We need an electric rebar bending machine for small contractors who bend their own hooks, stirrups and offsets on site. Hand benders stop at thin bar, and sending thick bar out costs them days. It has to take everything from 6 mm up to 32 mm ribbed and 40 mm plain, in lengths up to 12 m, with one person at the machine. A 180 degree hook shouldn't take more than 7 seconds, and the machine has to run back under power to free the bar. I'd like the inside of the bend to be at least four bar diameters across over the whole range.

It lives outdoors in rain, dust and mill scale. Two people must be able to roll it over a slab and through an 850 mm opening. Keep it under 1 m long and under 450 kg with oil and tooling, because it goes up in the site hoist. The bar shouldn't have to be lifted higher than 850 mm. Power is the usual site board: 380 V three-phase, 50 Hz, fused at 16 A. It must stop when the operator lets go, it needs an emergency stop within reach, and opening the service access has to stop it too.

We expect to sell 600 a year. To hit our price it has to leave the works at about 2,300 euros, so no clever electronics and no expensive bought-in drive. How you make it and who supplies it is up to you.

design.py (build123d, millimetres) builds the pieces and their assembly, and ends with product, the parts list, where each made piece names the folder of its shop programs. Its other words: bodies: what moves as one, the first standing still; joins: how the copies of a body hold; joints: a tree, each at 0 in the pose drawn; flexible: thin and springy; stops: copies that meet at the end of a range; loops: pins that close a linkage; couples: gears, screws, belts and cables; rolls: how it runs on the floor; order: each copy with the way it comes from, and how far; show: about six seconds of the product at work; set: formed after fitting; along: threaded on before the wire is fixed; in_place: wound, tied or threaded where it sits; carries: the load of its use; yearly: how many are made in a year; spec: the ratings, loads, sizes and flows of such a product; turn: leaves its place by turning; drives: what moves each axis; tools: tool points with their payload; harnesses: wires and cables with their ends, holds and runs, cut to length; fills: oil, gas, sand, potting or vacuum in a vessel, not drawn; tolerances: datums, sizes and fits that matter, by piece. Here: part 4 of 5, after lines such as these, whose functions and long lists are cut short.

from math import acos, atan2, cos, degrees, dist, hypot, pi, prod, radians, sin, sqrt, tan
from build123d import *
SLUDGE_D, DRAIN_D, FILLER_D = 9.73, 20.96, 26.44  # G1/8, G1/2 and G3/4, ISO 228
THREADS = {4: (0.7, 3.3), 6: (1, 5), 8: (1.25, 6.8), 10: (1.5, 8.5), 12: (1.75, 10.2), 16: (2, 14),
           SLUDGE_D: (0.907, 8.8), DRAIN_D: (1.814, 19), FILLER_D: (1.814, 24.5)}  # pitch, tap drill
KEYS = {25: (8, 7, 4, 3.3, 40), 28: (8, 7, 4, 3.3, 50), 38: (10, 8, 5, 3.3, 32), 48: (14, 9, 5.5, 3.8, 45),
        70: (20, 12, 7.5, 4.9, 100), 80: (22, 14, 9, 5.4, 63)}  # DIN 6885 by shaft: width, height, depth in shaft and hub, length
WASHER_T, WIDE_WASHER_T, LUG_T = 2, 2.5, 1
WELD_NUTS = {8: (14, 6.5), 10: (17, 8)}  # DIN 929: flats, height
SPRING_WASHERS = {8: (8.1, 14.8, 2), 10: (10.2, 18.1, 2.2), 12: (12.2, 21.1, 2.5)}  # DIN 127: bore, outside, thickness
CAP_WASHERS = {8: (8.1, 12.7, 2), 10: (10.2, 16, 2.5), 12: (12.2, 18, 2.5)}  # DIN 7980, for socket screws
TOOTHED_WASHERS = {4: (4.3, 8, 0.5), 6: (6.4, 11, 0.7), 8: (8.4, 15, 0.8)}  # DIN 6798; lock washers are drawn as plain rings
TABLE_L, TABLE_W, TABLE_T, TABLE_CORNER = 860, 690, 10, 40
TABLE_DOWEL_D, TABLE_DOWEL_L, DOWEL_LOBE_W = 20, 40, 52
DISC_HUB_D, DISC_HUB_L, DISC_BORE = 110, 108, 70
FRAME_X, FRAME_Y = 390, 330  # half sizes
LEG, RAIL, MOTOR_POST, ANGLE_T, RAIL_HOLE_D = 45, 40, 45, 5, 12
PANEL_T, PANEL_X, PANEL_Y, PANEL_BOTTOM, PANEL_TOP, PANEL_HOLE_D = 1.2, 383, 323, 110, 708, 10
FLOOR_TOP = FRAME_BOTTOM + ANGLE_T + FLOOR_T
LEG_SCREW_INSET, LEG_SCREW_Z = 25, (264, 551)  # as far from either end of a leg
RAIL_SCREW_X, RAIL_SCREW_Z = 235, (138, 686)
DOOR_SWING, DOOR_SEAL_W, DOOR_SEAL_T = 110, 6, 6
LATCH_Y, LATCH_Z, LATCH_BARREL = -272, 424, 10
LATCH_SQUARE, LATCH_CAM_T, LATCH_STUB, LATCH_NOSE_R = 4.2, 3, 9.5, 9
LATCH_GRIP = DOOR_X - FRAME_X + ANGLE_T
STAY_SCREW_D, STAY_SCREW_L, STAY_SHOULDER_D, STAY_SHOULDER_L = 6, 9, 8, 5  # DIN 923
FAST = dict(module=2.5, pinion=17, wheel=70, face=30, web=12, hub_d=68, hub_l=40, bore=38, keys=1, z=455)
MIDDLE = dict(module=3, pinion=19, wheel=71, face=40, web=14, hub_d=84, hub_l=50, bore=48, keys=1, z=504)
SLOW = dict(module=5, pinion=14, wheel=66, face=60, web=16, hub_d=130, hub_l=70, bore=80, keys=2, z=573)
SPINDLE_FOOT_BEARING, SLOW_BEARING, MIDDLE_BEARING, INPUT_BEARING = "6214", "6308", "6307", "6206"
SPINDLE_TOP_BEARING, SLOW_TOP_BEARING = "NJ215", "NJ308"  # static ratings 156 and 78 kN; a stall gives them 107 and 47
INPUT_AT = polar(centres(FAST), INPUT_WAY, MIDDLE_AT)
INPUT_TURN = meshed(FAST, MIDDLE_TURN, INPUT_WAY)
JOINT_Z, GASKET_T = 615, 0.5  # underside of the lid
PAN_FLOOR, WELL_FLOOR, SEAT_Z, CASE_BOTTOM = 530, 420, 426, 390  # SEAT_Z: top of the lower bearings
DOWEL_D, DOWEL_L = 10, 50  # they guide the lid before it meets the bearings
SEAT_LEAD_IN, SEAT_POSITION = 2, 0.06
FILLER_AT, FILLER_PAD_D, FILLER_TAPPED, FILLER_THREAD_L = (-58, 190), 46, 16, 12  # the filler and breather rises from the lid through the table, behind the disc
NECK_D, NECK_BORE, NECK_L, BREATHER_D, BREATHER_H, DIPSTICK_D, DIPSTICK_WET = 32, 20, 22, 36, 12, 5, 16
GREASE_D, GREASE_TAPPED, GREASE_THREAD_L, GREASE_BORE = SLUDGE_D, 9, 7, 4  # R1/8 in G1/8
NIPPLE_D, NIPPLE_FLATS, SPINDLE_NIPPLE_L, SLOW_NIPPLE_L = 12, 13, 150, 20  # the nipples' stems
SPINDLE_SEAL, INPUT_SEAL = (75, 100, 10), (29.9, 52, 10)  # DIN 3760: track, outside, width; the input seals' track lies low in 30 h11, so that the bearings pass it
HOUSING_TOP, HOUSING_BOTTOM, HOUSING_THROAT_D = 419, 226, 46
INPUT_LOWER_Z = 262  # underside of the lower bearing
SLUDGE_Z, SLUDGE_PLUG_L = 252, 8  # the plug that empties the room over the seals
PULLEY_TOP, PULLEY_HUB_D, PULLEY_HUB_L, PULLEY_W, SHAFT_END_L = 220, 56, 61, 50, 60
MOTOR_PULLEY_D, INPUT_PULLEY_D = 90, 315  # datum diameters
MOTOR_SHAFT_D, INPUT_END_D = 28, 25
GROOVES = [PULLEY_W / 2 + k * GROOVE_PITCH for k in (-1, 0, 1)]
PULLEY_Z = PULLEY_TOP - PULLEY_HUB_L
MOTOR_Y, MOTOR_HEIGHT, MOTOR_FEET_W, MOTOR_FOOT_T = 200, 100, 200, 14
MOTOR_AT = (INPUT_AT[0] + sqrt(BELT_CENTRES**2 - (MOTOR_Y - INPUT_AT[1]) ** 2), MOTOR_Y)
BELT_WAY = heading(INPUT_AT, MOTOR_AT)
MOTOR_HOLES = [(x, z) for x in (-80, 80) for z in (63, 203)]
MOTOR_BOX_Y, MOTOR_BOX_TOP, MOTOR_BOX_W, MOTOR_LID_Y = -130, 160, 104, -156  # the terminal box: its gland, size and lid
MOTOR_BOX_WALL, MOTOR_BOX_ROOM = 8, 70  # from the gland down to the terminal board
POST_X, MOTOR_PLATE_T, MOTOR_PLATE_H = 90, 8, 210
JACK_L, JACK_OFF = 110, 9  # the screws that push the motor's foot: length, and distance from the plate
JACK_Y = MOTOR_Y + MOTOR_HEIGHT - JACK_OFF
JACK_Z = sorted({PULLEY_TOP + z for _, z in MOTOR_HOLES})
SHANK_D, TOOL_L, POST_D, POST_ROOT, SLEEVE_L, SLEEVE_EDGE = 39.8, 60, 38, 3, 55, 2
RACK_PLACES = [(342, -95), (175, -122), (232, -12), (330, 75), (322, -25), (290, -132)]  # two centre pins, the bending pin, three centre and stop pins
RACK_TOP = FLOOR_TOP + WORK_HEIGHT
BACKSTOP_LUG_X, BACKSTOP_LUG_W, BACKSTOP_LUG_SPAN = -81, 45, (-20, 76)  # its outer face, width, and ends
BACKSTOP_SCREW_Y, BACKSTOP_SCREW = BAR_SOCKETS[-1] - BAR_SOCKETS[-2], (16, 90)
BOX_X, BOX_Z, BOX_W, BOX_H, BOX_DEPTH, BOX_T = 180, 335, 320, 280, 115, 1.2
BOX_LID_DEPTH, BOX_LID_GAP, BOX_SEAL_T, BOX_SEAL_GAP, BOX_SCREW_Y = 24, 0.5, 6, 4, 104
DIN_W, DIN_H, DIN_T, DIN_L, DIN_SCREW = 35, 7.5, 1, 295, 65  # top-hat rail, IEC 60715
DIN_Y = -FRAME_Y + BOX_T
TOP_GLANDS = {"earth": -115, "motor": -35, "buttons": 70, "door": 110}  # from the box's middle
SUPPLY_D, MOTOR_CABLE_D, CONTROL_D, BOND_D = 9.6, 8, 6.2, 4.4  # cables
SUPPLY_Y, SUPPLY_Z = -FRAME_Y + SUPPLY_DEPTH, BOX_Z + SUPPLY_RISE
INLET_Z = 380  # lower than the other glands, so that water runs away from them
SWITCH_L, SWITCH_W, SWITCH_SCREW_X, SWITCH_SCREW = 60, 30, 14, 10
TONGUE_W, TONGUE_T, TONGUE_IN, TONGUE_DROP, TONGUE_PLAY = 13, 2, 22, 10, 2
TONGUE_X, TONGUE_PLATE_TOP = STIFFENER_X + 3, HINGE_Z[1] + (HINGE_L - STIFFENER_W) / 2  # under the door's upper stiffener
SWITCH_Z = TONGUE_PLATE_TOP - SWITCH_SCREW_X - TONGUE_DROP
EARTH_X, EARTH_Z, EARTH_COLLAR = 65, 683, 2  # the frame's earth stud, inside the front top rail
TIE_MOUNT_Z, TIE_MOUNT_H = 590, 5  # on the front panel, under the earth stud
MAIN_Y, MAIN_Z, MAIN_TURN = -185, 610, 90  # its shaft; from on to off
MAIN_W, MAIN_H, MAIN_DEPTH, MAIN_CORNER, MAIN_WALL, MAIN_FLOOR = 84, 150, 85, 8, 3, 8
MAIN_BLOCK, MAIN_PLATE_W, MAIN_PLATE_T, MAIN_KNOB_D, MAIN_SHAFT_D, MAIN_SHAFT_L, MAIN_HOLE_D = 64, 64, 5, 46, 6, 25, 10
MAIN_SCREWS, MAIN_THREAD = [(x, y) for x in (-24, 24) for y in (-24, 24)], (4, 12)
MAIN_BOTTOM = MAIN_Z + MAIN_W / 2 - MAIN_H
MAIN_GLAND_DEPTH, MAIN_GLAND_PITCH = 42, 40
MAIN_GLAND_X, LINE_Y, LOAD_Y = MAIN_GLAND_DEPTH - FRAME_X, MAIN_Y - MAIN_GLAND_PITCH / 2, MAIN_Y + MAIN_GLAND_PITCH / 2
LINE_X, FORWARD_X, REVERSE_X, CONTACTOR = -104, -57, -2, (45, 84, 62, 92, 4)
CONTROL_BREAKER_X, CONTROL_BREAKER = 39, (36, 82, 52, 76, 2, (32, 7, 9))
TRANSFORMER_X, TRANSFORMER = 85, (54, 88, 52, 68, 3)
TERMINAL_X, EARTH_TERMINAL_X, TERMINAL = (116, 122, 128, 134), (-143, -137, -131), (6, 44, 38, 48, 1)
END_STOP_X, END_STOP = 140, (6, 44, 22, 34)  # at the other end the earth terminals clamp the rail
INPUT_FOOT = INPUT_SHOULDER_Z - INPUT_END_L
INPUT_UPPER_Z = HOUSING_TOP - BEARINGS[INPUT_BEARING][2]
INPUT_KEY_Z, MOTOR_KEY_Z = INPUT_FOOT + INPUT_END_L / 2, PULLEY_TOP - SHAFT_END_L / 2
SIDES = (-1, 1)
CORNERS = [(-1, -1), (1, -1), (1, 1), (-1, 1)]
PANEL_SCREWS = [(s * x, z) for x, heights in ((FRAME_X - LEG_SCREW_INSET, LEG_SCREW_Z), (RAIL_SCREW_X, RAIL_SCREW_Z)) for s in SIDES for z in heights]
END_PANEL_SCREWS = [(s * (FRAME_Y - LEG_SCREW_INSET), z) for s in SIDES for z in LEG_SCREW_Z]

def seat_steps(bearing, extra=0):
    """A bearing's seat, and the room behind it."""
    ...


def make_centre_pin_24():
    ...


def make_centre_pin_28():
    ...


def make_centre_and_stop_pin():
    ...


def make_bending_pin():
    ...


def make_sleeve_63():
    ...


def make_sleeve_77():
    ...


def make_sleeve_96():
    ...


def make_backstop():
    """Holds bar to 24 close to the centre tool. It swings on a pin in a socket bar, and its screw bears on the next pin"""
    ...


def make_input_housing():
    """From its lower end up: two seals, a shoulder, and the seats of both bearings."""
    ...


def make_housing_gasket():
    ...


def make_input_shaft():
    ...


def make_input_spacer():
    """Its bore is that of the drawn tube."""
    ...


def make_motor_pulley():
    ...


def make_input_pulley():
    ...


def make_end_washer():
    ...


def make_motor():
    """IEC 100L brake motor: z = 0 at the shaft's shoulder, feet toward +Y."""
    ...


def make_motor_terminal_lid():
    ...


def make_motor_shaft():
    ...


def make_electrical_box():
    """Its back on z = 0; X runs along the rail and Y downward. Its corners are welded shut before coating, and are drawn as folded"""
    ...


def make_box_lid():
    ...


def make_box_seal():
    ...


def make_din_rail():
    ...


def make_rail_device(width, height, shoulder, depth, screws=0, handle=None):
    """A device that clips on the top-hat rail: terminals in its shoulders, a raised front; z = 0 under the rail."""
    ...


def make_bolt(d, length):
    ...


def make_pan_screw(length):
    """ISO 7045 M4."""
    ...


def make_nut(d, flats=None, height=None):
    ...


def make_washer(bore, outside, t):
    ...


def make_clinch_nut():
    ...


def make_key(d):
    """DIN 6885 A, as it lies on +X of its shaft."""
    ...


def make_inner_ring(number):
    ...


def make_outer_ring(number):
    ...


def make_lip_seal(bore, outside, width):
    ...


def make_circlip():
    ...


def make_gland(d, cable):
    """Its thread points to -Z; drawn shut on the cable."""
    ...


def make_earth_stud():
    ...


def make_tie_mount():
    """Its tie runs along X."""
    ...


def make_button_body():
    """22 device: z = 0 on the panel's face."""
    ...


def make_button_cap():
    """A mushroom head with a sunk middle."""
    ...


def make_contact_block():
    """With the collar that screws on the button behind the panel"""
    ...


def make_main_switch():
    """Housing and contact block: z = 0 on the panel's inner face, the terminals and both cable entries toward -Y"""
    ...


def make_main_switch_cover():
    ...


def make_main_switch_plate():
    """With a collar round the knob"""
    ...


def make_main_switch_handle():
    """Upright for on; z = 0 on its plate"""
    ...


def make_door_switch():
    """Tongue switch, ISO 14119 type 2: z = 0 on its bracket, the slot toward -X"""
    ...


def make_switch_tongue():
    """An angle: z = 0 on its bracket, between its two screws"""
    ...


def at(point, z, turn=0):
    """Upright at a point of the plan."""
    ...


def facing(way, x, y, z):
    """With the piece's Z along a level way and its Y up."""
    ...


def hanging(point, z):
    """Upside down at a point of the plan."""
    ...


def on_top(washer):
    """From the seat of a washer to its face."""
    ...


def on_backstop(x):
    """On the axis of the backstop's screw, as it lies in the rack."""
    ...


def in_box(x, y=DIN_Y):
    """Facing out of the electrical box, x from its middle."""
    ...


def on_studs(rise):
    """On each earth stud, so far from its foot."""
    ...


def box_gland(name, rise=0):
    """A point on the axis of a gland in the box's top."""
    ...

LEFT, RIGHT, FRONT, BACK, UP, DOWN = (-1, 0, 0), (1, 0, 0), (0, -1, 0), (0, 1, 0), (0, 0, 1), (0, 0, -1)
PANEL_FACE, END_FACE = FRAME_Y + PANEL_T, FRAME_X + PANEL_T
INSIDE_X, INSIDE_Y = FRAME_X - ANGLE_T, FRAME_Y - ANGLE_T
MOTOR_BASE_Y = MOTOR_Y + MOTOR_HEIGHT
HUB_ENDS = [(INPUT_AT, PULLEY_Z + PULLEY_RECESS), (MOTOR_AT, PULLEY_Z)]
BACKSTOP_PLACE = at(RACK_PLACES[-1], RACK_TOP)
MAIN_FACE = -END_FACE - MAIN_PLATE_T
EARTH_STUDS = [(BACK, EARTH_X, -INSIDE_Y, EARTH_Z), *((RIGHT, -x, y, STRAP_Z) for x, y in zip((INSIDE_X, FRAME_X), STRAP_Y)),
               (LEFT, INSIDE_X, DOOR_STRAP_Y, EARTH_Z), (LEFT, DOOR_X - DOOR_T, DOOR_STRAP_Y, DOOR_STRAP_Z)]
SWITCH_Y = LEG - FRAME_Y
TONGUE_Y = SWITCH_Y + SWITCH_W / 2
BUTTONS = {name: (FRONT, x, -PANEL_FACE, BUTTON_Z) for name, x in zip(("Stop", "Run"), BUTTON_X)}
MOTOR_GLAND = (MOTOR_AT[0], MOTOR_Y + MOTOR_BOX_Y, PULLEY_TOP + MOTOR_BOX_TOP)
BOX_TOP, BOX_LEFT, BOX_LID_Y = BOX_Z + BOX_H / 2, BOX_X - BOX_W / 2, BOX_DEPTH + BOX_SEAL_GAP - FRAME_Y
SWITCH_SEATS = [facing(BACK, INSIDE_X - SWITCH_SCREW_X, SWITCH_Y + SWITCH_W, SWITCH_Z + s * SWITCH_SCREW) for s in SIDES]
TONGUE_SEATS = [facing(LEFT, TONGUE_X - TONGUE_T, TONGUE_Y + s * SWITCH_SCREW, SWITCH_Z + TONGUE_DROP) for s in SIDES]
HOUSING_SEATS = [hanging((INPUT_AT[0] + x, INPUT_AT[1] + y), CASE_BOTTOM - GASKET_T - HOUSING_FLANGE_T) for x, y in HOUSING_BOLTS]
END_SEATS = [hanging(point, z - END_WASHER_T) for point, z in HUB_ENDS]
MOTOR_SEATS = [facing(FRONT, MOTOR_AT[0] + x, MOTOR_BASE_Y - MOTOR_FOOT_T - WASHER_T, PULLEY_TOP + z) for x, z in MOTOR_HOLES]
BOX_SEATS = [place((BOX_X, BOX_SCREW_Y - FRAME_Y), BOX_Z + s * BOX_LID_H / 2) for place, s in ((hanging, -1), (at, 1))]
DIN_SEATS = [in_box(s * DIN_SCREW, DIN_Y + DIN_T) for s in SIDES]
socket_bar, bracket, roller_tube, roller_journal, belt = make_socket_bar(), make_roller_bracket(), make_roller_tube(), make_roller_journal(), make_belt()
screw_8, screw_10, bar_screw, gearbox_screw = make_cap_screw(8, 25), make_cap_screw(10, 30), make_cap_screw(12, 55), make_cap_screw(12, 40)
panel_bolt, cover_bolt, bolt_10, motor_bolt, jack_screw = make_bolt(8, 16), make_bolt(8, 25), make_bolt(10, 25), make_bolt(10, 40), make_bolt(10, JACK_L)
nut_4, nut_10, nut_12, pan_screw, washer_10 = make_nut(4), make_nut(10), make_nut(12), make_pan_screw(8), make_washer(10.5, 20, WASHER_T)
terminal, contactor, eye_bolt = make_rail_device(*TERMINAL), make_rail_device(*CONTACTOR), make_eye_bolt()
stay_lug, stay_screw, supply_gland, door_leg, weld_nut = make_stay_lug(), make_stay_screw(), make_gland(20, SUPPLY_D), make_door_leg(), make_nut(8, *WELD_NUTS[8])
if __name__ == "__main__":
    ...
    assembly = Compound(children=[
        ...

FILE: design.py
        at(INPUT_AT, INPUT_FOOT, INPUT_TURN) * make_input_shaft(),  # Input shaft-1
        at(INPUT_AT, HOUSING_BOTTOM) * make_input_housing(),  # Input housing-1
        at(INPUT_AT, CASE_BOTTOM - GASKET_T) * make_housing_gasket(),  # Housing gasket-1
        *[seat * make_washer(*CAP_WASHERS[10]) for seat in HOUSING_SEATS],  # Housing lock washer
        *[seat * on_top(CAP_WASHERS[10]) * screw_10 for seat in HOUSING_SEATS],  # Housing screw
        *[at(INPUT_AT, z) * make_inner_ring(INPUT_BEARING) for z in (INPUT_LOWER_Z, INPUT_UPPER_Z)],  # Input bearing inner
        *[at(INPUT_AT, z) * make_outer_ring(INPUT_BEARING) for z in (INPUT_LOWER_Z, INPUT_UPPER_Z)],  # Input bearing outer
        hanging(INPUT_AT, INPUT_UPPER_Z) * make_input_spacer(),  # Input spacer-1
        hanging(INPUT_AT, INPUT_LOWER_Z) * make_circlip(),  # Circlip-1
        *[at(INPUT_AT, HOUSING_BOTTOM + k * INPUT_SEAL[2]) * make_lip_seal(*INPUT_SEAL) for k in range(2)],  # Input seal
        at(INPUT_AT, INPUT_KEY_Z, INPUT_TURN) * make_key(INPUT_END_D),  # Input key-1
        at(INPUT_AT, PULLEY_Z, INPUT_TURN) * make_input_pulley(),  # Input pulley-1

        at(MOTOR_AT, PULLEY_TOP) * make_motor(),  # Motor-1
        at(MOTOR_AT, PULLEY_TOP - SHAFT_END_L) * make_motor_shaft(),  # Motor shaft-1
        facing(FRONT, MOTOR_AT[0], MOTOR_Y + MOTOR_LID_Y, MOTOR_GLAND[2] - MOTOR_BOX_W / 2) * make_motor_terminal_lid(),  # Motor terminal lid-1
        at(MOTOR_AT, MOTOR_KEY_Z) * make_key(MOTOR_SHAFT_D),  # Motor key-1
        at(MOTOR_AT, PULLEY_Z) * make_motor_pulley(),  # Motor pulley-1
        *[hanging(point, z) * make_end_washer() for point, z in HUB_ENDS],  # End washer
        *[seat * make_washer(*SPRING_WASHERS[10]) for seat in END_SEATS],  # End lock washer
        *[seat * on_top(SPRING_WASHERS[10]) * bolt_10 for seat in END_SEATS],  # End bolt
        *[at(INPUT_AT, PULLEY_Z + z, BELT_WAY) * belt for z in GROOVES],  # V-belt
        *[seat * make_washer(*SPRING_WASHERS[10]) for seat in MOTOR_SEATS],  # Motor lock washer
        *[seat * on_top(SPRING_WASHERS[10]) * motor_bolt for seat in MOTOR_SEATS],  # Motor bolt
        *[facing(BACK, MOTOR_AT[0] + x, MOTOR_BASE_Y + MOTOR_PLATE_T, PULLEY_TOP + z) * washer_10 for x, z in MOTOR_HOLES],  # Motor washer
        *[facing(FRONT, MOTOR_AT[0] + x, MOTOR_BASE_Y - MOTOR_FOOT_T, PULLEY_TOP + z) * washer_10 for x, z in MOTOR_HOLES],  # Motor washer
        *[facing(BACK, MOTOR_AT[0] + x, MOTOR_BASE_Y + MOTOR_PLATE_T + WASHER_T, PULLEY_TOP + z) * nut_10 for x, z in MOTOR_HOLES],  # Motor nut
        *[facing(LEFT, MOTOR_AT[0] - MOTOR_FEET_W / 2 - JACK_L, JACK_Y, z) * jack_screw for z in JACK_Z],  # Jack screw
        *[facing(LEFT, POST_X - ANGLE_T, JACK_Y, z) * nut_10 for z in JACK_Z],  # Jack nut
        *[facing(RIGHT, POST_X, JACK_Y, z) * Rot(Z=90) * make_nut(10, *WELD_NUTS[10]) for z in JACK_Z],  # Post nut

        at(RACK_PLACES[0], FLOOR_TOP) * make_centre_pin_24(),  # Centre pin 24-1
        at(RACK_PLACES[1], FLOOR_TOP) * make_centre_pin_28(),  # Centre pin 28-1
        at(RACK_PLACES[2], FLOOR_TOP) * make_bending_pin(),  # Bending pin-1
        *[at(point, FLOOR_TOP) * make_centre_and_stop_pin() for point in RACK_PLACES[3:]],  # Centre and stop pin
        at(RACK_PLACES[2], RACK_TOP) * make_sleeve_63(),  # Sleeve 63-1
        at(RACK_PLACES[3], RACK_TOP) * make_sleeve_77(),  # Sleeve 77-1
        at(RACK_PLACES[4], RACK_TOP) * make_sleeve_96(),  # Sleeve 96-1
        BACKSTOP_PLACE * make_backstop(),  # Backstop-1
        on_backstop(-POST_D / 2 - BACKSTOP_SCREW[1]) * make_bolt(*BACKSTOP_SCREW),  # Backstop screw-1
        on_backstop(BACKSTOP_LUG_X) * make_nut(BACKSTOP_SCREW[0]),  # Backstop nut-1

        facing(*BUTTONS["Stop"]) * make_button_body(),  # Stop button-1
        facing(*BUTTONS["Stop"]) * make_button_cap(),  # Stop button cap-1
        facing(*BUTTONS["Stop"]) * hanging((0, 0), -PANEL_T) * make_contact_block(),  # Stop contact block-1
        facing(*BUTTONS["Run"]) * make_button_body(),  # Run button-1
        facing(*BUTTONS["Run"]) * make_button_cap(),  # Run button cap-1
        facing(*BUTTONS["Run"]) * hanging((0, 0), -PANEL_T) * make_contact_block(),  # Contact block-1
        facing(BACK, INSIDE_X, SWITCH_Y, SWITCH_Z) * make_door_switch(),  # Door switch-1
        *[seat * make_washer(*TOOTHED_WASHERS[4]) for seat in SWITCH_SEATS],  # Switch toothed washer
        *[seat * on_top(TOOTHED_WASHERS[4]) * make_pan_screw(35) for seat in SWITCH_SEATS],  # Switch screw
        facing(LEFT, TONGUE_X, TONGUE_Y, SWITCH_Z + TONGUE_DROP) * make_switch_tongue(),  # Door tongue-1
        *[seat * make_washer(*TOOTHED_WASHERS[4]) for seat in TONGUE_SEATS],  # Tongue toothed washer
        *[seat * on_top(TOOTHED_WASHERS[4]) * pan_screw for seat in TONGUE_SEATS],  # Tongue screw
        in_box(0, -FRAME_Y) * make_electrical_box(),  # Electrical box-1
        facing(FRONT, BOX_X, BOX_LID_Y + BOX_T, BOX_Z) * make_box_lid(),  # Box lid-1
        facing(FRONT, BOX_X, BOX_LID_Y, BOX_Z) * make_box_seal(),  # Box seal-1
        *[place((BOX_X, BOX_SCREW_Y - FRAME_Y), BOX_Z + s * (BOX_H / 2 - BOX_T)) * make_clinch_nut() for place, s in ((at, -1), (hanging, 1))],  # Clinch nut
        *[seat * make_washer(*TOOTHED_WASHERS[4]) for seat in BOX_SEATS],  # Box toothed washer
        *[seat * on_top(TOOTHED_WASHERS[4]) * make_bolt(4, 8) for seat in BOX_SEATS],  # Box screw

        in_box(0) * make_din_rail(),  # DIN rail-1
        *[facing(FRONT, BOX_X + s * DIN_SCREW, -PANEL_FACE, BOX_Z) * pan_screw for s in SIDES],  # Rail screw
        *[seat * make_washer(*TOOTHED_WASHERS[4]) for seat in DIN_SEATS],  # Rail toothed washer
        *[seat * on_top(TOOTHED_WASHERS[4]) * nut_4 for seat in DIN_SEATS],  # Rail nut
        in_box(LINE_X) * contactor,  # Line contactor-1
        *[in_box(x) * contactor for x in (FORWARD_X, REVERSE_X)],  # Contactor
        in_box((FORWARD_X + REVERSE_X) / 2) * make_rail_device(REVERSE_X - FORWARD_X - CONTACTOR[0], 60, 55, 70),  # Contactor interlock-1
        in_box(CONTROL_BREAKER_X) * make_rail_device(*CONTROL_BREAKER),  # Control breaker-1
        in_box(TRANSFORMER_X) * make_rail_device(*TRANSFORMER),  # Transformer-1
        *[in_box(x) * terminal for x in TERMINAL_X],  # Terminal
        *[in_box(x) * terminal for x in EARTH_TERMINAL_X],  # Earth terminal
        in_box(END_STOP_X) * make_rail_device(*END_STOP),  # Rail end stop-1
        facing(BACK, EARTH_X, -FRAME_Y, TIE_MOUNT_Z) * make_tie_mount(),  # Tie mount-1
        facing(RIGHT, -FRAME_X, MAIN_Y, MAIN_Z) * make_main_switch(),  # Main switch-1
        facing(RIGHT, MAIN_DEPTH - FRAME_X, MAIN_Y, MAIN_Z) * make_main_switch_cover(),  # Main switch cover-1
        facing(LEFT, -END_FACE, MAIN_Y, MAIN_Z) * make_main_switch_plate(),  # Main switch plate-1
        facing(LEFT, MAIN_FACE, MAIN_Y, MAIN_Z) * make_main_switch_handle(),  # Main switch handle-1
        *[facing(LEFT, MAIN_FACE, MAIN_Y + y, MAIN_Z + z) * make_pan_screw(16) for y, z in MAIN_SCREWS],  # Plate screw
        *[facing(LEFT, *point) * supply_gland for point in ((-END_FACE, LINE_Y, INLET_Z), (BOX_LEFT, SUPPLY_Y, SUPPLY_Z))],  # Supply gland
        *[hanging((MAIN_GLAND_X, y), MAIN_BOTTOM) * supply_gland for y in (LINE_Y, LOAD_Y)],  # Supply gland
        *[facing(RIGHT, *point) * make_nut(20, 26, 5) for point in ((-FRAME_X, LINE_Y, INLET_Z), (BOX_LEFT + BOX_T, SUPPLY_Y, SUPPLY_Z))],  # Supply gland nut
        *[Location(point) * make_gland(16, MOTOR_CABLE_D) for point in (box_gland("motor"), MOTOR_GLAND)],  # Motor gland
        *[Location(box_gland(name)) * make_gland(16, CONTROL_D) for name in ("buttons", "door")],  # Control gland
        Location(box_gland("earth")) * make_gland(16, BOND_D),  # Earth gland-1
        *[hanging(box_gland(name)[:2], BOX_TOP - BOX_T) * make_nut(16, 22, 5) for name in TOP_GLANDS],  # Gland nut
        *[place * make_earth_stud() for place in on_studs(0)],  # Earth stud
        *[place * make_washer(*TOOTHED_WASHERS[6]) for place in on_studs(EARTH_COLLAR + LUG_T)],  # Earth toothed washer
        *[place * on_top(TOOTHED_WASHERS[6]) * make_nut(6) for place in on_studs(EARTH_COLLAR + LUG_T)],  # Earth nut
    ])


# ---------------------------------------------------------------- the product

BLACK, RED, ORANGE, GREY, BRIGHT = "#2b2c2e paint", "#ea2414 paint", "#e8421c paint", "#5b6670 paint", "steel"
S235, DC01, C45, IRON = "mild steel S235", "steel DC01", "steel C45", "cast iron"
ALLOY = "alloy steel 42CrMo4"  # the shafts' bars are bought +QT; the castings of wheels and disc are quenched and tempered before they are cut
MOTOR_RPM, MOTOR_TORQUE, EFFICIENCY = 1420, 20.2, 0.87
REDUCTION = INPUT_PULLEY_D / MOTOR_PULLEY_D * prod(stage["wheel"] / stage["pinion"] for stage in (FAST, MIDDLE, SLOW))
DISC_TORQUE, DISC_SPEED = round(MOTOR_TORQUE * REDUCTION * EFFICIENCY, -1), round(6 * MOTOR_RPM / REDUCTION, 1)  # N m, degrees a second
BENDING_TORQUE, HEAVIEST_TORQUE = 4400, 5100  # N m, with 14% for the tools' friction: ribbed 32 bar that hardens to 700 MPa, plain 40 bar that hardens to 420
# The second is 114% of the motor's lasting torque for the five seconds of a hook, and 81% over bend and return; the bending pin then takes 86 kN.
BAR_WEIGHT = 1200  # N: a plain 40 bar, 12 m long


def made(material, finish, *names):
    return {name: {"folder": name.lower().replace(" ", "_"), "material": material, "finish": finish} for name in names}


def standard(size, *names):
    return {name: {"bought": size} for name in names}


def unit(name, material, finish, grams, *threads):
    return {"bought": name, "material": material, "finish": finish, "grams": grams, **({"threads": list(threads)} if threads else {})}


def male(d, pitch, start, end):
    return {"male": True, "d": d, "pitch": pitch, "from": [0, 0, start], "to": [0, 0, end]}


def female(d, pitch, start, end):
    return {"male": False, "d": d, "pitch": pitch, "from": list(start), "to": list(end)}


def fit(point, z, d, size, ra=0.8, **more):
    """The band of a round face about an upright axis, on its size as drawn."""
    return {"at": [*point, z], "d": d, "size": size, "ra": ra, **more}


def held(*features, **more):
    return {"features": list(features), **more}


def shaft_fits(foot, steps):
    return held(*(fit((0, 0), top - foot - 8, d, "js6", 0.4) for d, top, ground in steps if ground))


def seat_fits(seats, z):
    """Their places set the centre distances of the gears."""
    return [fit(point, z, seat_steps(number)[0][0], "H7", position=SEAT_POSITION) for point, number, *_ in seats]


def copies(name, last, first=1):
    return [f"{name}-{k}" for k in range(first, last + 1)]


def joined(how, host, *guests):
    return [[guest, host, how] for guest in guests]


def put(what, way=None, travel=0):
    return {"put": [what] if isinstance(what, str) else what, **({"from": list(way), "travel": travel} if way else {})}


def locked(washer, fastener, way, travel, last, first=1):
    """Lock washers, then their screws or nuts."""
    return [put(copies(name, last, first), way, travel) for name in (washer, fastener)]


def led(what, *moves):
    """A step whose way in has several moves, given from the piece's place outward."""
    return {**put(what), "path": [list(move) for move in moves]}


def tipped(what, side):
    """A long panel is stood behind the wheels and tipped up under the table."""
    return {**led(what, (0, 0, 25), (0, side * 200, 0)), "turn": {"at": [0, side * PANEL_FACE, PANEL_BOTTOM], "axis": [-side, 0, 0], "angle": 25}}


def group(name, *steps):
    return {"group": name, "steps": list(steps)}


def hinge(name, point, axis, on="frame", **more):
    return {"name": name, "type": "hinge", "on": on, "moves": name, "at": list(point), "axis": list(axis), **more}


def slide(name, point, axis, **more):
    return {"name": name, "type": "slide", "on": "frame", "moves": name, "at": list(point), "axis": list(axis), **more}


MOTOR = "three-phase brake motor IEC 100L B3, 3 kW 380 V 1420 rpm 20.2 N m, with spring brake 30 N m and rectifier"
LATCH = "quarter-turn cam latch with ring handle and friction spring"
MAIN_SWITCH = "enclosed rotary main switch and motor protection circuit breaker with detents, 3 poles 380 V, 6 to 10 A, earth terminal, red on yellow, lockable"
GREEN_BUTTON = "three-position push-pull mushroom button switch 22 mm, green, momentary both ways, with return spring to the middle"
RED_BUTTON = "emergency stop mushroom push button switch 22 mm, red, latching, pull to release"
WHEELS = ["front left wheel", "front right wheel", "back right wheel", "back left wheel"]
ROLLERS = ["left roller", "right roller"]
LEGS = ["Leg-1", "Door leg-1", "Door leg-2", "Leg-2"]  # corner by corner
ENDS = [(1, 4), (2, 3)]  # the corners at the left and at the right end
NUT_HOSTS = [*(LEGS[CORNERS.index((SIDES[x > 0], s))] if z in LEG_SCREW_Z else f"{('Bottom', 'Top')[RAIL_SCREW_Z.index(z)]} rail-{1 + (s > 0)}"
               for s in SIDES for x, z in PANEL_SCREWS), *(f"Leg-{1 + (y > 0)}" for y, _ in END_PANEL_SCREWS)]
DEVICES = ["Line contactor-1", "Contactor-1", "Contactor interlock-1", "Contactor-2", "Control breaker-1", "Transformer-1",
           *copies("Terminal", len(TERMINAL_X)), *copies("Earth terminal", 3), "Rail end stop-1"]

PINS = ["Centre pin 24-1", "Centre pin 28-1", "Bending pin-1", *copies("Centre and stop pin", 3)]
SLEEVES = ["Sleeve 63-1", "Sleeve 77-1", "Sleeve 96-1"]
DOOR_TUBES = [*copies("Door stiffener", 2), *copies("Door upright", 2)]
DOOR_SEALS = [*copies("Door seal", 2), *copies("Sill seal", 2)]

# ---------------------------------------------------------------- wiring
# Supply: 380 V three-phase with earth, 6.8 A, from a site board fused at 16 A; cable 4 x 2.5 to the main switch Q1, and on to the line contactor K0.
# Main switch Q1: isolator and motor breaker, set to 6.8 A and reset from outside. It cuts motor and control; the earth runs through unswitched.
# Motor, 3 kW: K0, contactor K1 (forward) or K2 (reverse, L1 and L3 crossed), cable 4 x 1.5. Its brake is fed from its own terminals and closes with the power off.
# Control: 24 V AC, 0.8 A, from two phases ahead of K0 through the breaker Q2 and the transformer T1; its 0 V, at X1, is earthed, and its wires are insulated for the mains.
# Stop chain: X2, the door switch (cable 2 x 0.75), X3, the red emergency stop (the buttons' cable, 4 x 0.75), X4. Both open directly, and drop all three coils.
# K0 pulls in from X4 through a break contact each of K1 and K2, and then holds itself: if either has welded, it stays out.
# Green button, hold-to-run both ways, fed behind the stop: pushed, it feeds K1's coil through K2's other break contact; pulled, K2's through K1's.
# Earth: three terminals on the rail take the supply's core, the motor's, and a 4 mm2 bond to the frame's stud.
# Straps bond the end panel and the door to the frame; toothed washers bite through the coat of the panels and the box's lid.

K0, K1, K2 = ("Line contactor-1", LINE_X, CONTACTOR), ("Contactor-1", FORWARD_X, CONTACTOR), ("Contactor-2", REVERSE_X, CONTACTOR)
Q2, T1 = ("Control breaker-1", CONTROL_BREAKER_X, CONTROL_BREAKER), ("Transformer-1", TRANSFORMER_X, TRANSFORMER)
X1, X2, X3, X4 = ((f"Terminal-{k}", x, TERMINAL) for k, x in enumerate(TERMINAL_X, 1))
PE1, PE2, PE3 = ((f"Earth terminal-{k}", x, TERMINAL) for k, x in enumerate(EARTH_TERMINAL_X, 1))
POLES, TWIN_POLES = (-5, 38, 10), (-10, 28, 10)  # on a contactor: along the rail, out from it, pitch; each pole has two clamps
AUXILIARY, MIRROR_CONTACT, COIL_A1, COIL_A2 = (16, 57), (-16, 49), (-12, 24), (12, 12)
PHASES = [(1, "brown"), (2, "black"), (3, "grey")]
MOTOR_AMPS, COIL_AMPS, GLAND_GRIP = 6.8, 0.8, 14
CONTROL_WIRE, RETURN_WIRE, BOND_WIRE = "0.75 mm2 600 V red", "0.75 mm2 600 V white", "4 mm2 green-yellow"
LINKED_AFTER, WIRED_AFTER = DEVICES[-1], "@end panel"  # the box is wired on the bench; only its cables are landed in the frame


def clamps(device, way, along=0, out=28, pitch=10):
    """The screw terminals in a rail device's upper or lower face."""
    copy, x, size = device
    return {"on": copy, "by": "ferrule", "at": [BOX_X + x + along, DIN_Y + out, BOX_Z + way[2] * size[1] / 2], "out": way, "row": RIGHT, "pitch": pitch}


def ring_lug(number, out=DOWN):
    """On the collar of an earth stud."""
    way, *foot = EARTH_STUDS[number - 1]
    return {"on": f"Earth stud-{number}", "by": "ring M6", "at": [p + w * EARTH_COLLAR for p, w in zip(foot, way)], "out": out, "row": way}


def stripped(point, way):
    return {"by": "strip", "at": point, "along": way}


def gripped(gland, point, way):
    return {"by": gland, "at": point, "along": way}


def loop(start, end, reach):
    """The two corners of a link that is bent out from one terminal and back to another."""
    z = BOX_Z + start["out"][2] * reach
    return [[*start["at"][:2], z], [*end["at"][:2], z]]


def link(name, ends, reach, wires):
    """Single wires in the box, from each end on to the next."""
    keys = list(ends)
    return {"name": name, "after": LINKED_AFTER, "ends": ends, "wires": wires,
            "runs": [{"via": [a, *loop(ends[a], ends[b], reach), b], "dressed": True} for a, b in zip(keys, keys[1:])]}


def button_clamps(block, button):
    """The terminals under a button's contact block."""
    way, x, y, z = BUTTONS[button]
    return {"on": block, "by": "ferrule", "at": [x - 33 * way[0], y - 33 * way[1], z - 20], "out": DOWN, "row": [-way[1], way[0], 0], "pitch": 10}


def main_clamps(y):
    return {"on": "Main switch-1", "by": "ferrule", "at": [MAIN_GLAND_X, y, MAIN_Z - MAIN_BLOCK / 2], "out": DOWN, "row": RIGHT, "pitch": 12}


def power_cable(kind, d, start, end, nets):
    phases = [[net, str(k), str(k), colour, MOTOR_AMPS] for net, (k, colour) in zip(nets, PHASES)]
    return {"kind": kind, "d": d, "from": start, "to": end, "cores": [*phases, ["PE", "4", "4", "green-yellow", 0]]}


def control_cable(start, end, *nets):
    """Its numbered cores are red, as EN 60204-1 has it for AC control."""
    return {"kind": f"{len(nets)}x0.75 cable", "d": CONTROL_D, "from": start, "to": end,
            "cores": [[net, str(k), str(k), "red", COIL_AMPS] for k, net in enumerate(nets, 1)]}


HARNESSES = [
    {"name": "Mains lead", "after": WIRED_AFTER,
     "ends": {"site": {"by": "open", "at": [-TABLE_L / 2, LINE_Y, INLET_Z], "out": RIGHT, "pitch": 3},  # the lead runs on to the site's board
              "line": main_clamps(LINE_Y)},
     "holds": {"panel": gripped("Supply gland-1", [-END_FACE - GLAND_GRIP, LINE_Y, INLET_Z], RIGHT),
               "switch": gripped("Supply gland-3", [MAIN_GLAND_X, LINE_Y, MAIN_BOTTOM - GLAND_GRIP], UP)},
     "runs": [["site", TABLE_L / 2 - END_FACE - GLAND_GRIP, "panel", 140, "switch", 88, "line"]],
     "cables": [power_cable("4x2.5 cable", SUPPLY_D, "site", "line", ("SITE L1", "SITE L2", "SITE L3"))]},
    {"name": "Supply", "after": WIRED_AFTER,
     "ends": {"load": main_clamps(LOAD_Y), "jacket": stripped([BOX_LEFT + 16, SUPPLY_Y, SUPPLY_Z], RIGHT), "k0": clamps(K0, UP, *POLES), "pe": clamps(PE1, UP)},
     "holds": {"switch": gripped("Supply gland-4", [MAIN_GLAND_X, LOAD_Y, MAIN_BOTTOM - GLAND_GRIP], DOWN),
               "box": gripped("Supply gland-2", [BOX_LEFT - GLAND_GRIP, SUPPLY_Y, SUPPLY_Z], RIGHT)},
     "runs": [["load", 88, "switch", 430, "box", 30, "jacket"], ["jacket", 90, "k0"], ["jacket", 105, "pe"]],
     "cables": [power_cable("4x2.5 cable", SUPPLY_D, "load", "jacket", ("L1", "L2", "L3"))],
     "wires": [*([f"L{k}", f"jacket.{k}", f"k0.{k}", f"2.5 mm2 {colour}", MOTOR_AMPS] for k, colour in PHASES), ["PE", "jacket.4", "pe.1", "2.5 mm2 green-yellow"]]},
    link("Line links", {"k0": clamps(K0, DOWN, *POLES), "k1": clamps(K1, DOWN, *POLES), "k2": clamps(K2, DOWN, *POLES)}, 95,
         [[f"1L{k}", f"{a}.{k}", f"{b}.{k}", f"1.5 mm2 {colour}", MOTOR_AMPS] for a, b in (("k0", "k1"), ("k1", "k2")) for k, colour in PHASES]),
    {"name": "Motor cable", "after": WIRED_AFTER,
     "ends": {"k1": clamps(K1, UP, *POLES), "k2": clamps(K2, UP, *POLES), "pe": clamps(PE3, UP), "jacket": stripped(box_gland("motor", -18), DOWN),
              "motor": {"on": "Motor-1", "by": "ferrule", "at": [*MOTOR_GLAND[:2], MOTOR_GLAND[2] - MOTOR_BOX_WALL - MOTOR_BOX_ROOM], "out": UP, "row": RIGHT, "pitch": 14}},
     "holds": {"box": gripped("Motor gland-1", box_gland("motor", GLAND_GRIP), UP),
               "gland": gripped("Motor gland-2", [*MOTOR_GLAND[:2], MOTOR_GLAND[2] + GLAND_GRIP], DOWN)},
     "runs": [["jacket", 32, "box", 470, [185, -205, 525], [232, -10, 478], "gland", 88, "motor"], ["jacket", 85, "k1"], ["k1", 80, "k2"],
              ["jacket", 150, [110, -305, 425], "pe"]],
     "cables": [power_cable("4x1.5 cable", MOTOR_CABLE_D, "jacket", "motor", "UVW")],
     "wires": [*([net, f"k1.{k}", to, f"1.5 mm2 {colour}", MOTOR_AMPS] for net, (k, colour) in zip("UVW", PHASES) for to in (f"jacket.{k}", f"k2.{4 - k}")),
               ["PE", "pe.1", "jacket.4", "1.5 mm2 green-yellow"]]},
    link("Control feed", {"k0": clamps(K0, UP, *TWIN_POLES), "q2": clamps(Q2, UP, 0, 12, 18)}, 80,
         [[f"L{k}", f"k0.{k}", f"q2.{k}", f"1.5 mm2 {colour}", 0.1] for k, colour in PHASES[:2]]),
    link("Transformer feed", {"q2": clamps(Q2, DOWN, 0, 28, 18), "t1": clamps(T1, DOWN, 0, 28, 18)}, 85,
         [[f"2L{k}", f"q2.{k}", f"t1.{k}", f"0.75 mm2 600 V {colour}", 0.1] for k, colour in PHASES[:2]]),
    link("Control supply", {"t1": clamps(T1, UP, 9, 15), "x2": clamps(X2, UP, 0, 15)}, 70, [["24V", "t1.1", "x2.1", CONTROL_WIRE, COIL_AMPS]]),
    link("Transformer return", {"t1": clamps(T1, UP, -9, 30), "x1": clamps(X1, UP, 0, 30)}, 70, [["0V", "t1.1", "x1.1", RETURN_WIRE, COIL_AMPS]]),
    link("Control return", {"x1": clamps(X1, DOWN, 0, 12), **{name: clamps(device, DOWN, *COIL_A2) for name, device in (("k2", K2), ("k1", K1), ("k0", K0))},
                            "pe": clamps(PE3, DOWN, 0, 12)}, 75,
         [*(["0V", f"{a}.1", f"{b}.1", RETURN_WIRE, COIL_AMPS] for a, b in (("x1", "k2"), ("k2", "k1"), ("k1", "k0"))), ["0V>PE", "k0.1", "pe.1", "0.75 mm2 green-yellow"]]),
    *(link(f"{name} coil", {"break": clamps(other, DOWN, *AUXILIARY), "coil": clamps(own, DOWN, *COIL_A1)}, reach,
           [[f"{name.upper()} COIL", "break.1", "coil.1", CONTROL_WIRE, COIL_AMPS]])
      for name, own, other, reach in (("Forward", K1, K2, 124), ("Reverse", K2, K1, 68))),
    link("Mirror feed", {"x4": clamps(X4, DOWN, 0, 30), "k2": clamps(K2, DOWN, *MIRROR_CONTACT)}, 110, [["READY", "x4.1", "k2.1", CONTROL_WIRE, COIL_AMPS]]),
    link("Mirror link", {"k2": clamps(K2, UP, *MIRROR_CONTACT), "k1": clamps(K1, UP, *MIRROR_CONTACT)}, 68, [["K2 OUT", "k2.1", "k1.1", CONTROL_WIRE, COIL_AMPS]]),
    link("Line coil", {"k1": clamps(K1, DOWN, *MIRROR_CONTACT), "hold": clamps(K0, DOWN, *AUXILIARY), "coil": clamps(K0, DOWN, *COIL_A1)}, 110,
         [["LINE COIL", f"{a}.1", f"{b}.1", CONTROL_WIRE, COIL_AMPS] for a, b in (("k1", "hold"), ("hold", "coil"))]),
    link("Holding feed", {"x4": clamps(X4, UP, 0, 30), "hold": clamps(K0, UP, *AUXILIARY)}, 88, [["READY", "x4.1", "hold.1", CONTROL_WIRE, COIL_AMPS]]),
    {"name": "Door switch cable", "after": WIRED_AFTER,
     "ends": {"x2": clamps(X2, UP, 0, 30), "x3": clamps(X3, UP, 0, 30), "jacket": stripped(box_gland("door", -18), DOWN),
              "switch": {"on": "Door switch-1", "by": "lead", "at": [INSIDE_X - SWITCH_L, TONGUE_Y, SWITCH_Z], "out": LEFT, "pitch": 2.5}},
     "holds": {"box": gripped("Control gland-2", box_gland("door", GLAND_GRIP), UP)},
     "runs": [["jacket", 32, "box", 125, "switch"], ["jacket", 100, "x2"], ["jacket", 105, "x3"]],
     "cables": [control_cable("jacket", "switch", "24V", "DOOR SHUT")],
     "wires": [["24V", "x2.1", "jacket.1", CONTROL_WIRE, COIL_AMPS], ["DOOR SHUT", "jacket.2", "x3.1", CONTROL_WIRE, COIL_AMPS]]},
    {"name": "Button cable", "after": f"Gland nut-{len(TOP_GLANDS)}",
     "ends": {"x3": clamps(X3, UP, 0, 15), "x4": clamps(X4, UP, 0, 15), "k1": clamps(K1, UP, *AUXILIARY), "k2": clamps(K2, UP, *AUXILIARY),
              "jacket": stripped(box_gland("buttons", -18), DOWN), "tail": stripped(box_gland("buttons", 55), UP),
              "red": button_clamps("Stop contact block-1", "Stop"), "green": button_clamps("Contact block-1", "Run")},
     "holds": {"box": gripped("Control gland-1", box_gland("buttons", GLAND_GRIP), UP)},
     "runs": [["jacket", 32, "box", 41, "tail"], ["tail", 70, "red"], ["tail", 90, "green"], ["jacket", 125, "x3"], ["jacket", 130, "x4"],
              ["jacket", 105, "k2"], ["jacket", 150, "k1"]],
     "cables": [control_cable("jacket", "tail", "DOOR SHUT", "READY", "FORWARD", "REVERSE")],
     "wires": [[net, a, b, CONTROL_WIRE, COIL_AMPS] for net, pairs in (
         ("DOOR SHUT", (("x3.1", "jacket.1"), ("tail.1", "red.1"))),
         ("READY", (("red.2", "green.1"), ("green.1", "tail.2"), ("jacket.2", "x4.1"))),
         ("FORWARD", (("green.2", "tail.3"), ("jacket.3", "k2.1"))),
         ("REVERSE", (("green.3", "tail.4"), ("jacket.4", "k1.1")))) for a, b in pairs]},
    {"name": "Frame bond", "after": WIRED_AFTER,
     "ends": {"pe": clamps(PE2, UP, 0, 15), "stud": ring_lug(1)},
     "holds": {"box": gripped("Earth gland-1", box_gland("earth", GLAND_GRIP), UP),
               "tie": {"tie": "Tie mount-1", "at": [EARTH_X, TIE_MOUNT_H + BOND_D / 2 - FRAME_Y, TIE_MOUNT_Z], "along": UP}},
     "runs": [["pe", 140, "box", 115, "tie", 85, "stud"]],
     "wires": [["PE", "pe.1", "stud.1", BOND_WIRE]]},
    {"name": "End panel bond", "after": WIRED_AFTER,
     "ends": {"leg": ring_lug(2), "panel": ring_lug(3)},
     "runs": [["leg", 135, "panel"]],
     "wires": [["PANEL PE", "leg.1", "panel.1", BOND_WIRE]]},
    {"name": "Door bond", "after": "@door",
     "ends": {"rail": ring_lug(4), "door": ring_lug(5, UP)},
     "runs": [["rail", 225, "door"]],
     "wires": [["DOOR PE", "rail.1", "door.1", BOND_WIRE]]},
]

product = {
    "name": "Rebar bending machine",
    "yearly": 600,
    "pieces": {
        **made(S235, BLACK, "Leg", "Door leg", "Top rail", "Bottom rail", "Cross rail", "Axle plate", "Motor plate", "Switch bracket",
               "Motor post", "Floor panel", "Tool rack", "Hinge pin", "Stay lug"),
        **made(S235, "#3d4042 paint", "Table", "Roller tube", "Roller journal"),
        **made(S235, ORANGE, "Axle"),
        **made(IRON, ORANGE, "Wheel"),
        **made(DC01, RED, "Front panel", "Back panel", "End panel", "Door", "Electrical box", "Box lid"),
        **made(S235, RED, "Door stiffener", "Door upright", "Hinge barrel"),
        **made(IRON, BLACK, "Roller bracket", "Input pulley", "Motor pulley"),
        **made(IRON, GREY, "Gear case", "Gear case lid", "Input housing"),
        **made(S235, GREY, "Side cover"),
        **made(C45, BRIGHT, "Socket bar", "Sleeve 63", "Sleeve 77", "Sleeve 96", "Backstop"),
        **made(ALLOY, "blackened steel", "Spindle"),
        **made(ALLOY, BRIGHT, "Disc", "Slow shaft", "Middle shaft", "Input shaft", "Spindle gear", "Slow gear", "Middle gear",
               "Centre pin 24", "Centre pin 28", "Centre and stop pin", "Bending pin"),
        **made(S235, BRIGHT, "Spindle spacer", "Slow spacer", "Middle spacer", "Input spacer"),
        **made(S235, "zinc steel", "End washer", "Door stay"),
        **made("card", "card", "Lid gasket", "Cover gasket", "Housing gasket"),  # oiled gasket paper
        **made("foam", "black foam", "Box seal"),
        **made(DC01, RED, "Belt guard"),

        **standard("ISO4017 M8x16", "Panel bolt", "Guard bolt"),
        **standard("ISO4017 M8x25", "Cover bolt"),
        **standard("ISO4017 M10x25", "End bolt"),
        **standard("ISO4017 M10x40", "Motor bolt"),
        **standard(f"ISO4017 M10x{JACK_L}", "Jack screw"),
        **standard("ISO4017 M16x90", "Backstop screw"),
        **standard("ISO4017 M16x40", "Wheel lock screw"),
        **{name: {"bought": f"ISO4762 {size}", "finish": "blackened steel"} for name, size in (
            ("Bracket screw", "M8x25"), ("Table screw", "M10x30"), ("Lid screw", "M10x30"), ("Housing screw", "M10x30"),
            ("Gearbox screw", "M12x40"), ("Bar screw", "M12x55"))},
        **standard("ISO4017 M4x8", "Box screw"),
        **standard("ISO7045 M4x8", "Rail screw", "Tongue screw"),
        **standard("ISO7045 M4x16", "Plate screw"),
        **standard("ISO7045 M4x35", "Switch screw"),
        **standard("ISO4032 M4", "Rail nut"),
        **standard("ISO10511 M4", "Cam nut"),
        **standard("ISO4032 M10", "Table nut", "Motor nut", "Jack nut"),
        **standard("ISO4032 M12", "Bar nut"),
        **standard("ISO4032 M16", "Backstop nut"),
        **standard("ISO4035 M10", "Latch nut"),
        **standard("CLINCH M4", "Clinch nut"),
        **standard("ISO7089 M10", "Motor washer"),
        **standard(f"ISO2338 {DOWEL_D}x{DOWEL_L}", "Dowel"),
        **standard(f"ISO2338 {TABLE_DOWEL_D}x{TABLE_DOWEL_L}", "Table dowel"),
        "Axle washer": {"bought": "ISO7089 M20", "finish": ORANGE},
        "Table washer": unit("wide washer 10.5 x 30 x 2.5", "steel", "zinc steel", 12),
        "Gearbox washer": unit("wide washer 13 x 30 x 2.5", "steel", "zinc steel", 11),
        **{f"{name} lock washer": unit(f"spring lock washer {size}", "spring steel", "blackened steel", grams) for size, grams, names in (
            ("DIN 127 B 8", 1.6, ("Cover",)), ("DIN 127 B 10", 2.6, ("End", "Motor", "Table")), ("DIN 127 B 12", 3.8, ("Bar",)),
            ("DIN 7980 8", 1.1, ("Bracket",)), ("DIN 7980 10", 2, ("Lid", "Housing")), ("DIN 7980 12", 2.3, ("Gearbox",))) for name in names},
        **{f"{name} toothed washer": unit(f"toothed lock washer DIN 6798 A {TOOTHED_WASHERS[d][0]}", "spring steel", "zinc steel", grams)
           for name, d, grams in (("Earth", 6, 0.35), ("Panel", 8, 0.8), ("Guard", 8, 0.8), ("Box", 4, 0.14), ("Rail", 4, 0.14), ("Switch", 4, 0.14), ("Tongue", 4, 0.14))},
        **{name: unit(f"hexagon weld nut DIN 929 M{d}", S235, BLACK, grams, female(d, THREADS[d][0], (0, 0, 0), (0, 0, WELD_NUTS[d][1])))
           for name, d, grams in (("Weld nut", 8, 5), ("Rack nut", 8, 5), ("Post nut", 10, 10))},
        "Split pin": {**unit("split pin ISO 1234 4 x 32", "steel", ORANGE, 3), "set": True},
        "Circlip": {**unit("circlip DIN 471 30 x 1.5", "spring steel", "blackened steel", 4), "flexible": True},
        "Stay screw": unit("slotted shoulder screw DIN 923 M6 x 5, thread lock", "steel", "zinc steel", 7, male(STAY_SCREW_D, 1, 0, -STAY_SCREW_L)),
        "Eye bolt": unit("lifting eye bolt M12 x 30", "steel", "blackened steel", 105, male(12, 1.75, 0, -30)),
        **{name: unit(f"parallel key DIN 6885 A {KEYS[d][0]} x {KEYS[d][1]} x {KEYS[d][4]}", C45, "blackened steel", grams) for name, d, grams in (
            ("Disc key", DISC_BORE, 180), ("Spindle key", SLOW["bore"], 141), ("Slow key", MIDDLE["bore"], 42), ("Middle key", FAST["bore"], 19),
            ("Input key", INPUT_END_D, 17), ("Motor key", MOTOR_SHAFT_D, 21))},
        **{f"{name} bearing {ring}": {"bought": f"BEARING {number}"} for ring in ("inner", "outer") for name, number in (
            ("Foot", SPINDLE_FOOT_BEARING), ("Slow", SLOW_BEARING), ("Middle", MIDDLE_BEARING), ("Input", INPUT_BEARING))},  # in the oil
        **{f"{name} bearing {ring}": unit(kind, "bearing steel 100Cr6", BRIGHT, grams) for name, kind, rings in (
            ("Top", f"cylindrical roller bearing {SPINDLE_TOP_BEARING} C3, packed with grease", (370, 910)),
            ("Slow top", f"cylindrical roller bearing {SLOW_TOP_BEARING} C3, packed with grease", (170, 500)),
            ("Middle top", f"ball bearing {MIDDLE_BEARING}-2RS, sealed and greased for life", (155, 305)))
           for ring, grams in zip(("inner", "outer"), rings)},  # in the lid, over the oil
        **{f"{name} grease ring": unit(f"sheet steel grease retaining ring for {number}", "steel", "zinc steel", grams)
           for name, number, grams in (("Spindle", SPINDLE_TOP_BEARING, 35), ("Slow", SLOW_TOP_BEARING, 20))},
        "Spindle seal": unit("radial lip seal with dust lip DIN 3760 AS 75 x 100 x 10", "rubber FKM", "black rubber", 55),  # it bears the heat of the disc as that is shrunk on
        "Input seal": unit("radial lip seal DIN 3760 30 x 52 x 10", "rubber NBR", "black rubber", 20),
        "V-belt": unit("V-belt A 1500", "rubber", "black rubber", 170),
        **{name: unit(f"self-adhesive EPDM foam strip {DOOR_SEAL_W} x {DOOR_SEAL_T}", "foam", "black foam", 4) for name in ("Door seal", "Sill seal")},
        "Drain plug": unit("drain plug G1/2 with sealing ring", "steel", "zinc steel", 70, male(DRAIN_D, THREADS[DRAIN_D][0], 0, -11)),
        "Sludge plug": unit("taper plug DIN 906 R1/8", "steel", "zinc steel", 4, male(SLUDGE_D, THREADS[SLUDGE_D][0], 0, -SLUDGE_PLUG_L)),
        **{f"{name} grease nipple": unit(f"grease nipple DIN 71412 with extension R1/8 x {length}", "steel", "zinc steel", grams, male(GREASE_D, THREADS[GREASE_D][0], 0, -GREASE_THREAD_L))
           for name, length, grams in (("Spindle", SPINDLE_NIPPLE_L, 120), ("Slow", SLOW_NIPPLE_L, 24))},
        "Breather cap": unit("oil filler cap G3/4 with breather and dipstick", "PA6", "black plastic", 22, male(FILLER_D, THREADS[FILLER_D][0], 0, -FILLER_THREAD_L)),
        "Filler neck": unit(f"thread extension G3/4 x {NECK_L}", "steel", "zinc steel", 105, male(FILLER_D, THREADS[FILLER_D][0], 0, -FILLER_THREAD_L),
                            female(FILLER_D, THREADS[FILLER_D][0], (0, 0, NECK_L), (0, 0, NECK_L - FILLER_TAPPED))),
        "Latch body": unit(LATCH, "zinc", RED, 14, male(LATCH_BARREL, 1.5, 0, -LATCH_GRIP)),
        "Latch handle": unit(LATCH, "zinc", ORANGE, 12, male(4, 0.7, -LATCH_GRIP - LATCH_CAM_T, -LATCH_GRIP - LATCH_STUB)),
        "Latch cam": unit(LATCH, "steel", "zinc steel", 27),
        "Motor": unit(MOTOR, IRON, "#3c5f86 paint", 37000, female(16, 1.5, (0, MOTOR_BOX_Y, MOTOR_BOX_TOP), (0, MOTOR_BOX_Y, MOTOR_BOX_TOP - MOTOR_BOX_WALL))),
        "Motor shaft": unit(MOTOR, C45, BRIGHT, 490, female(10, 1.5, (0, 0, 0), (0, 0, 24))),
        "Motor terminal lid": unit(MOTOR, "aluminium", "#3c5f86 paint", 130),
        "Run button": unit(GREEN_BUTTON, "zinc", "chrome", 45, male(22, 1.5, 0, -16)),
        "Run button cap": unit(GREEN_BUTTON, "PC", "#12b26a plastic", 12),
        "Stop button": unit(RED_BUTTON, "zinc", "chrome", 45, male(22, 1.5, 0, -16)),
        "Stop button cap": unit(RED_BUTTON, "PC", "#fa3214 plastic", 12),
        **{name: unit(f"push button switch contact block with collar, {kind}, 24 V 6 A", "PA6", "black plastic", 35, female(22, 1.5, (0, 0, 0), (0, 0, 16)))
           for name, kind in (("Contact block", "2 make contacts on a common terminal, one for each way"), ("Stop contact block", "1 direct-opening break contact"))},
        "Door switch": unit("tongue-operated safety interlock switch, 2 direct-opening break contacts in series, 24 V 3 A", "PA6", "dark grey plastic", 75),
        "Door tongue": unit("angled tongue for a guard interlock", "stainless steel 304", BRIGHT, 16),
        "Main switch": unit(MAIN_SWITCH, "PC V0", "light grey plastic", 480,
                            *(female(4, 0.7, (*point, 0), (*point, MAIN_THREAD[1])) for point in MAIN_SCREWS),
                            *(female(20, 1.5, *((y - MAIN_Y, MAIN_BOTTOM - MAIN_Z + rise, MAIN_GLAND_DEPTH) for rise in (0, MAIN_FLOOR))) for y in (LINE_Y, LOAD_Y))),
        "Main switch cover": unit(MAIN_SWITCH, "PC V0", "light grey plastic", 45),
        "Main switch plate": unit(MAIN_SWITCH, "PC", "yellow plastic", 28),
        "Main switch handle": unit(MAIN_SWITCH, "PA6", "red plastic", 28),
        "Supply gland": unit("cable gland M20 x 1.5", "PA6", "black plastic", 11, male(20, 1.5, 0, -8)),
        **{f"{name} gland": unit("cable gland M16 x 1.5", "PA6", "black plastic", 8, male(16, 1.5, 0, -8)) for name in ("Motor", "Control", "Earth")},
        "Supply gland nut": unit("lock nut M20 x 1.5", "PA6", "black plastic", 2, female(20, 1.5, (0, 0, 0), (0, 0, 5))),
        "Gland nut": unit("lock nut M16 x 1.5", "PA6", "black plastic", 1.3, female(16, 1.5, (0, 0, 0), (0, 0, 5))),
        "Earth stud": unit("flanged weld stud M6 x 16", S235, "copper", 5, male(6, 1, EARTH_COLLAR, 16)),
        **standard("ISO4032 M6", "Earth nut"),
        "DIN rail": unit(f"top-hat rail 35 x 7.5, {DIN_L} long", "steel", "zinc steel", 105),
        **{name: unit(f"contactor, 3 poles 380 V, 25 A AC-3 and 8.5 A AC-4, {contacts}, coil 24 V AC", "PA6 V0", "dark grey plastic", 400)
           for name, contacts in (("Line contactor", "1 make contact"), ("Contactor", "2 mirror break contacts"))},
        "Contactor interlock": unit("mechanical interlock for reversing contactors", "PA6 V0", "black plastic", 30),
        "Control breaker": unit("miniature circuit breaker, 2 poles 380 V 0.5 A", "PA6 V0", "white plastic", 210),
        "Transformer": unit("short-circuit-proof control transformer for rail, 380 V to 24 V, 63 VA", "PA6 V0", "light grey plastic", 1200),
        "Rail end stop": unit("snap-on end stop for top-hat rail", "PA6 V0", "grey plastic", 6),
        "Tie mount": unit("self-adhesive cable tie mount 19 x 19", "PA6", "black plastic", 1),
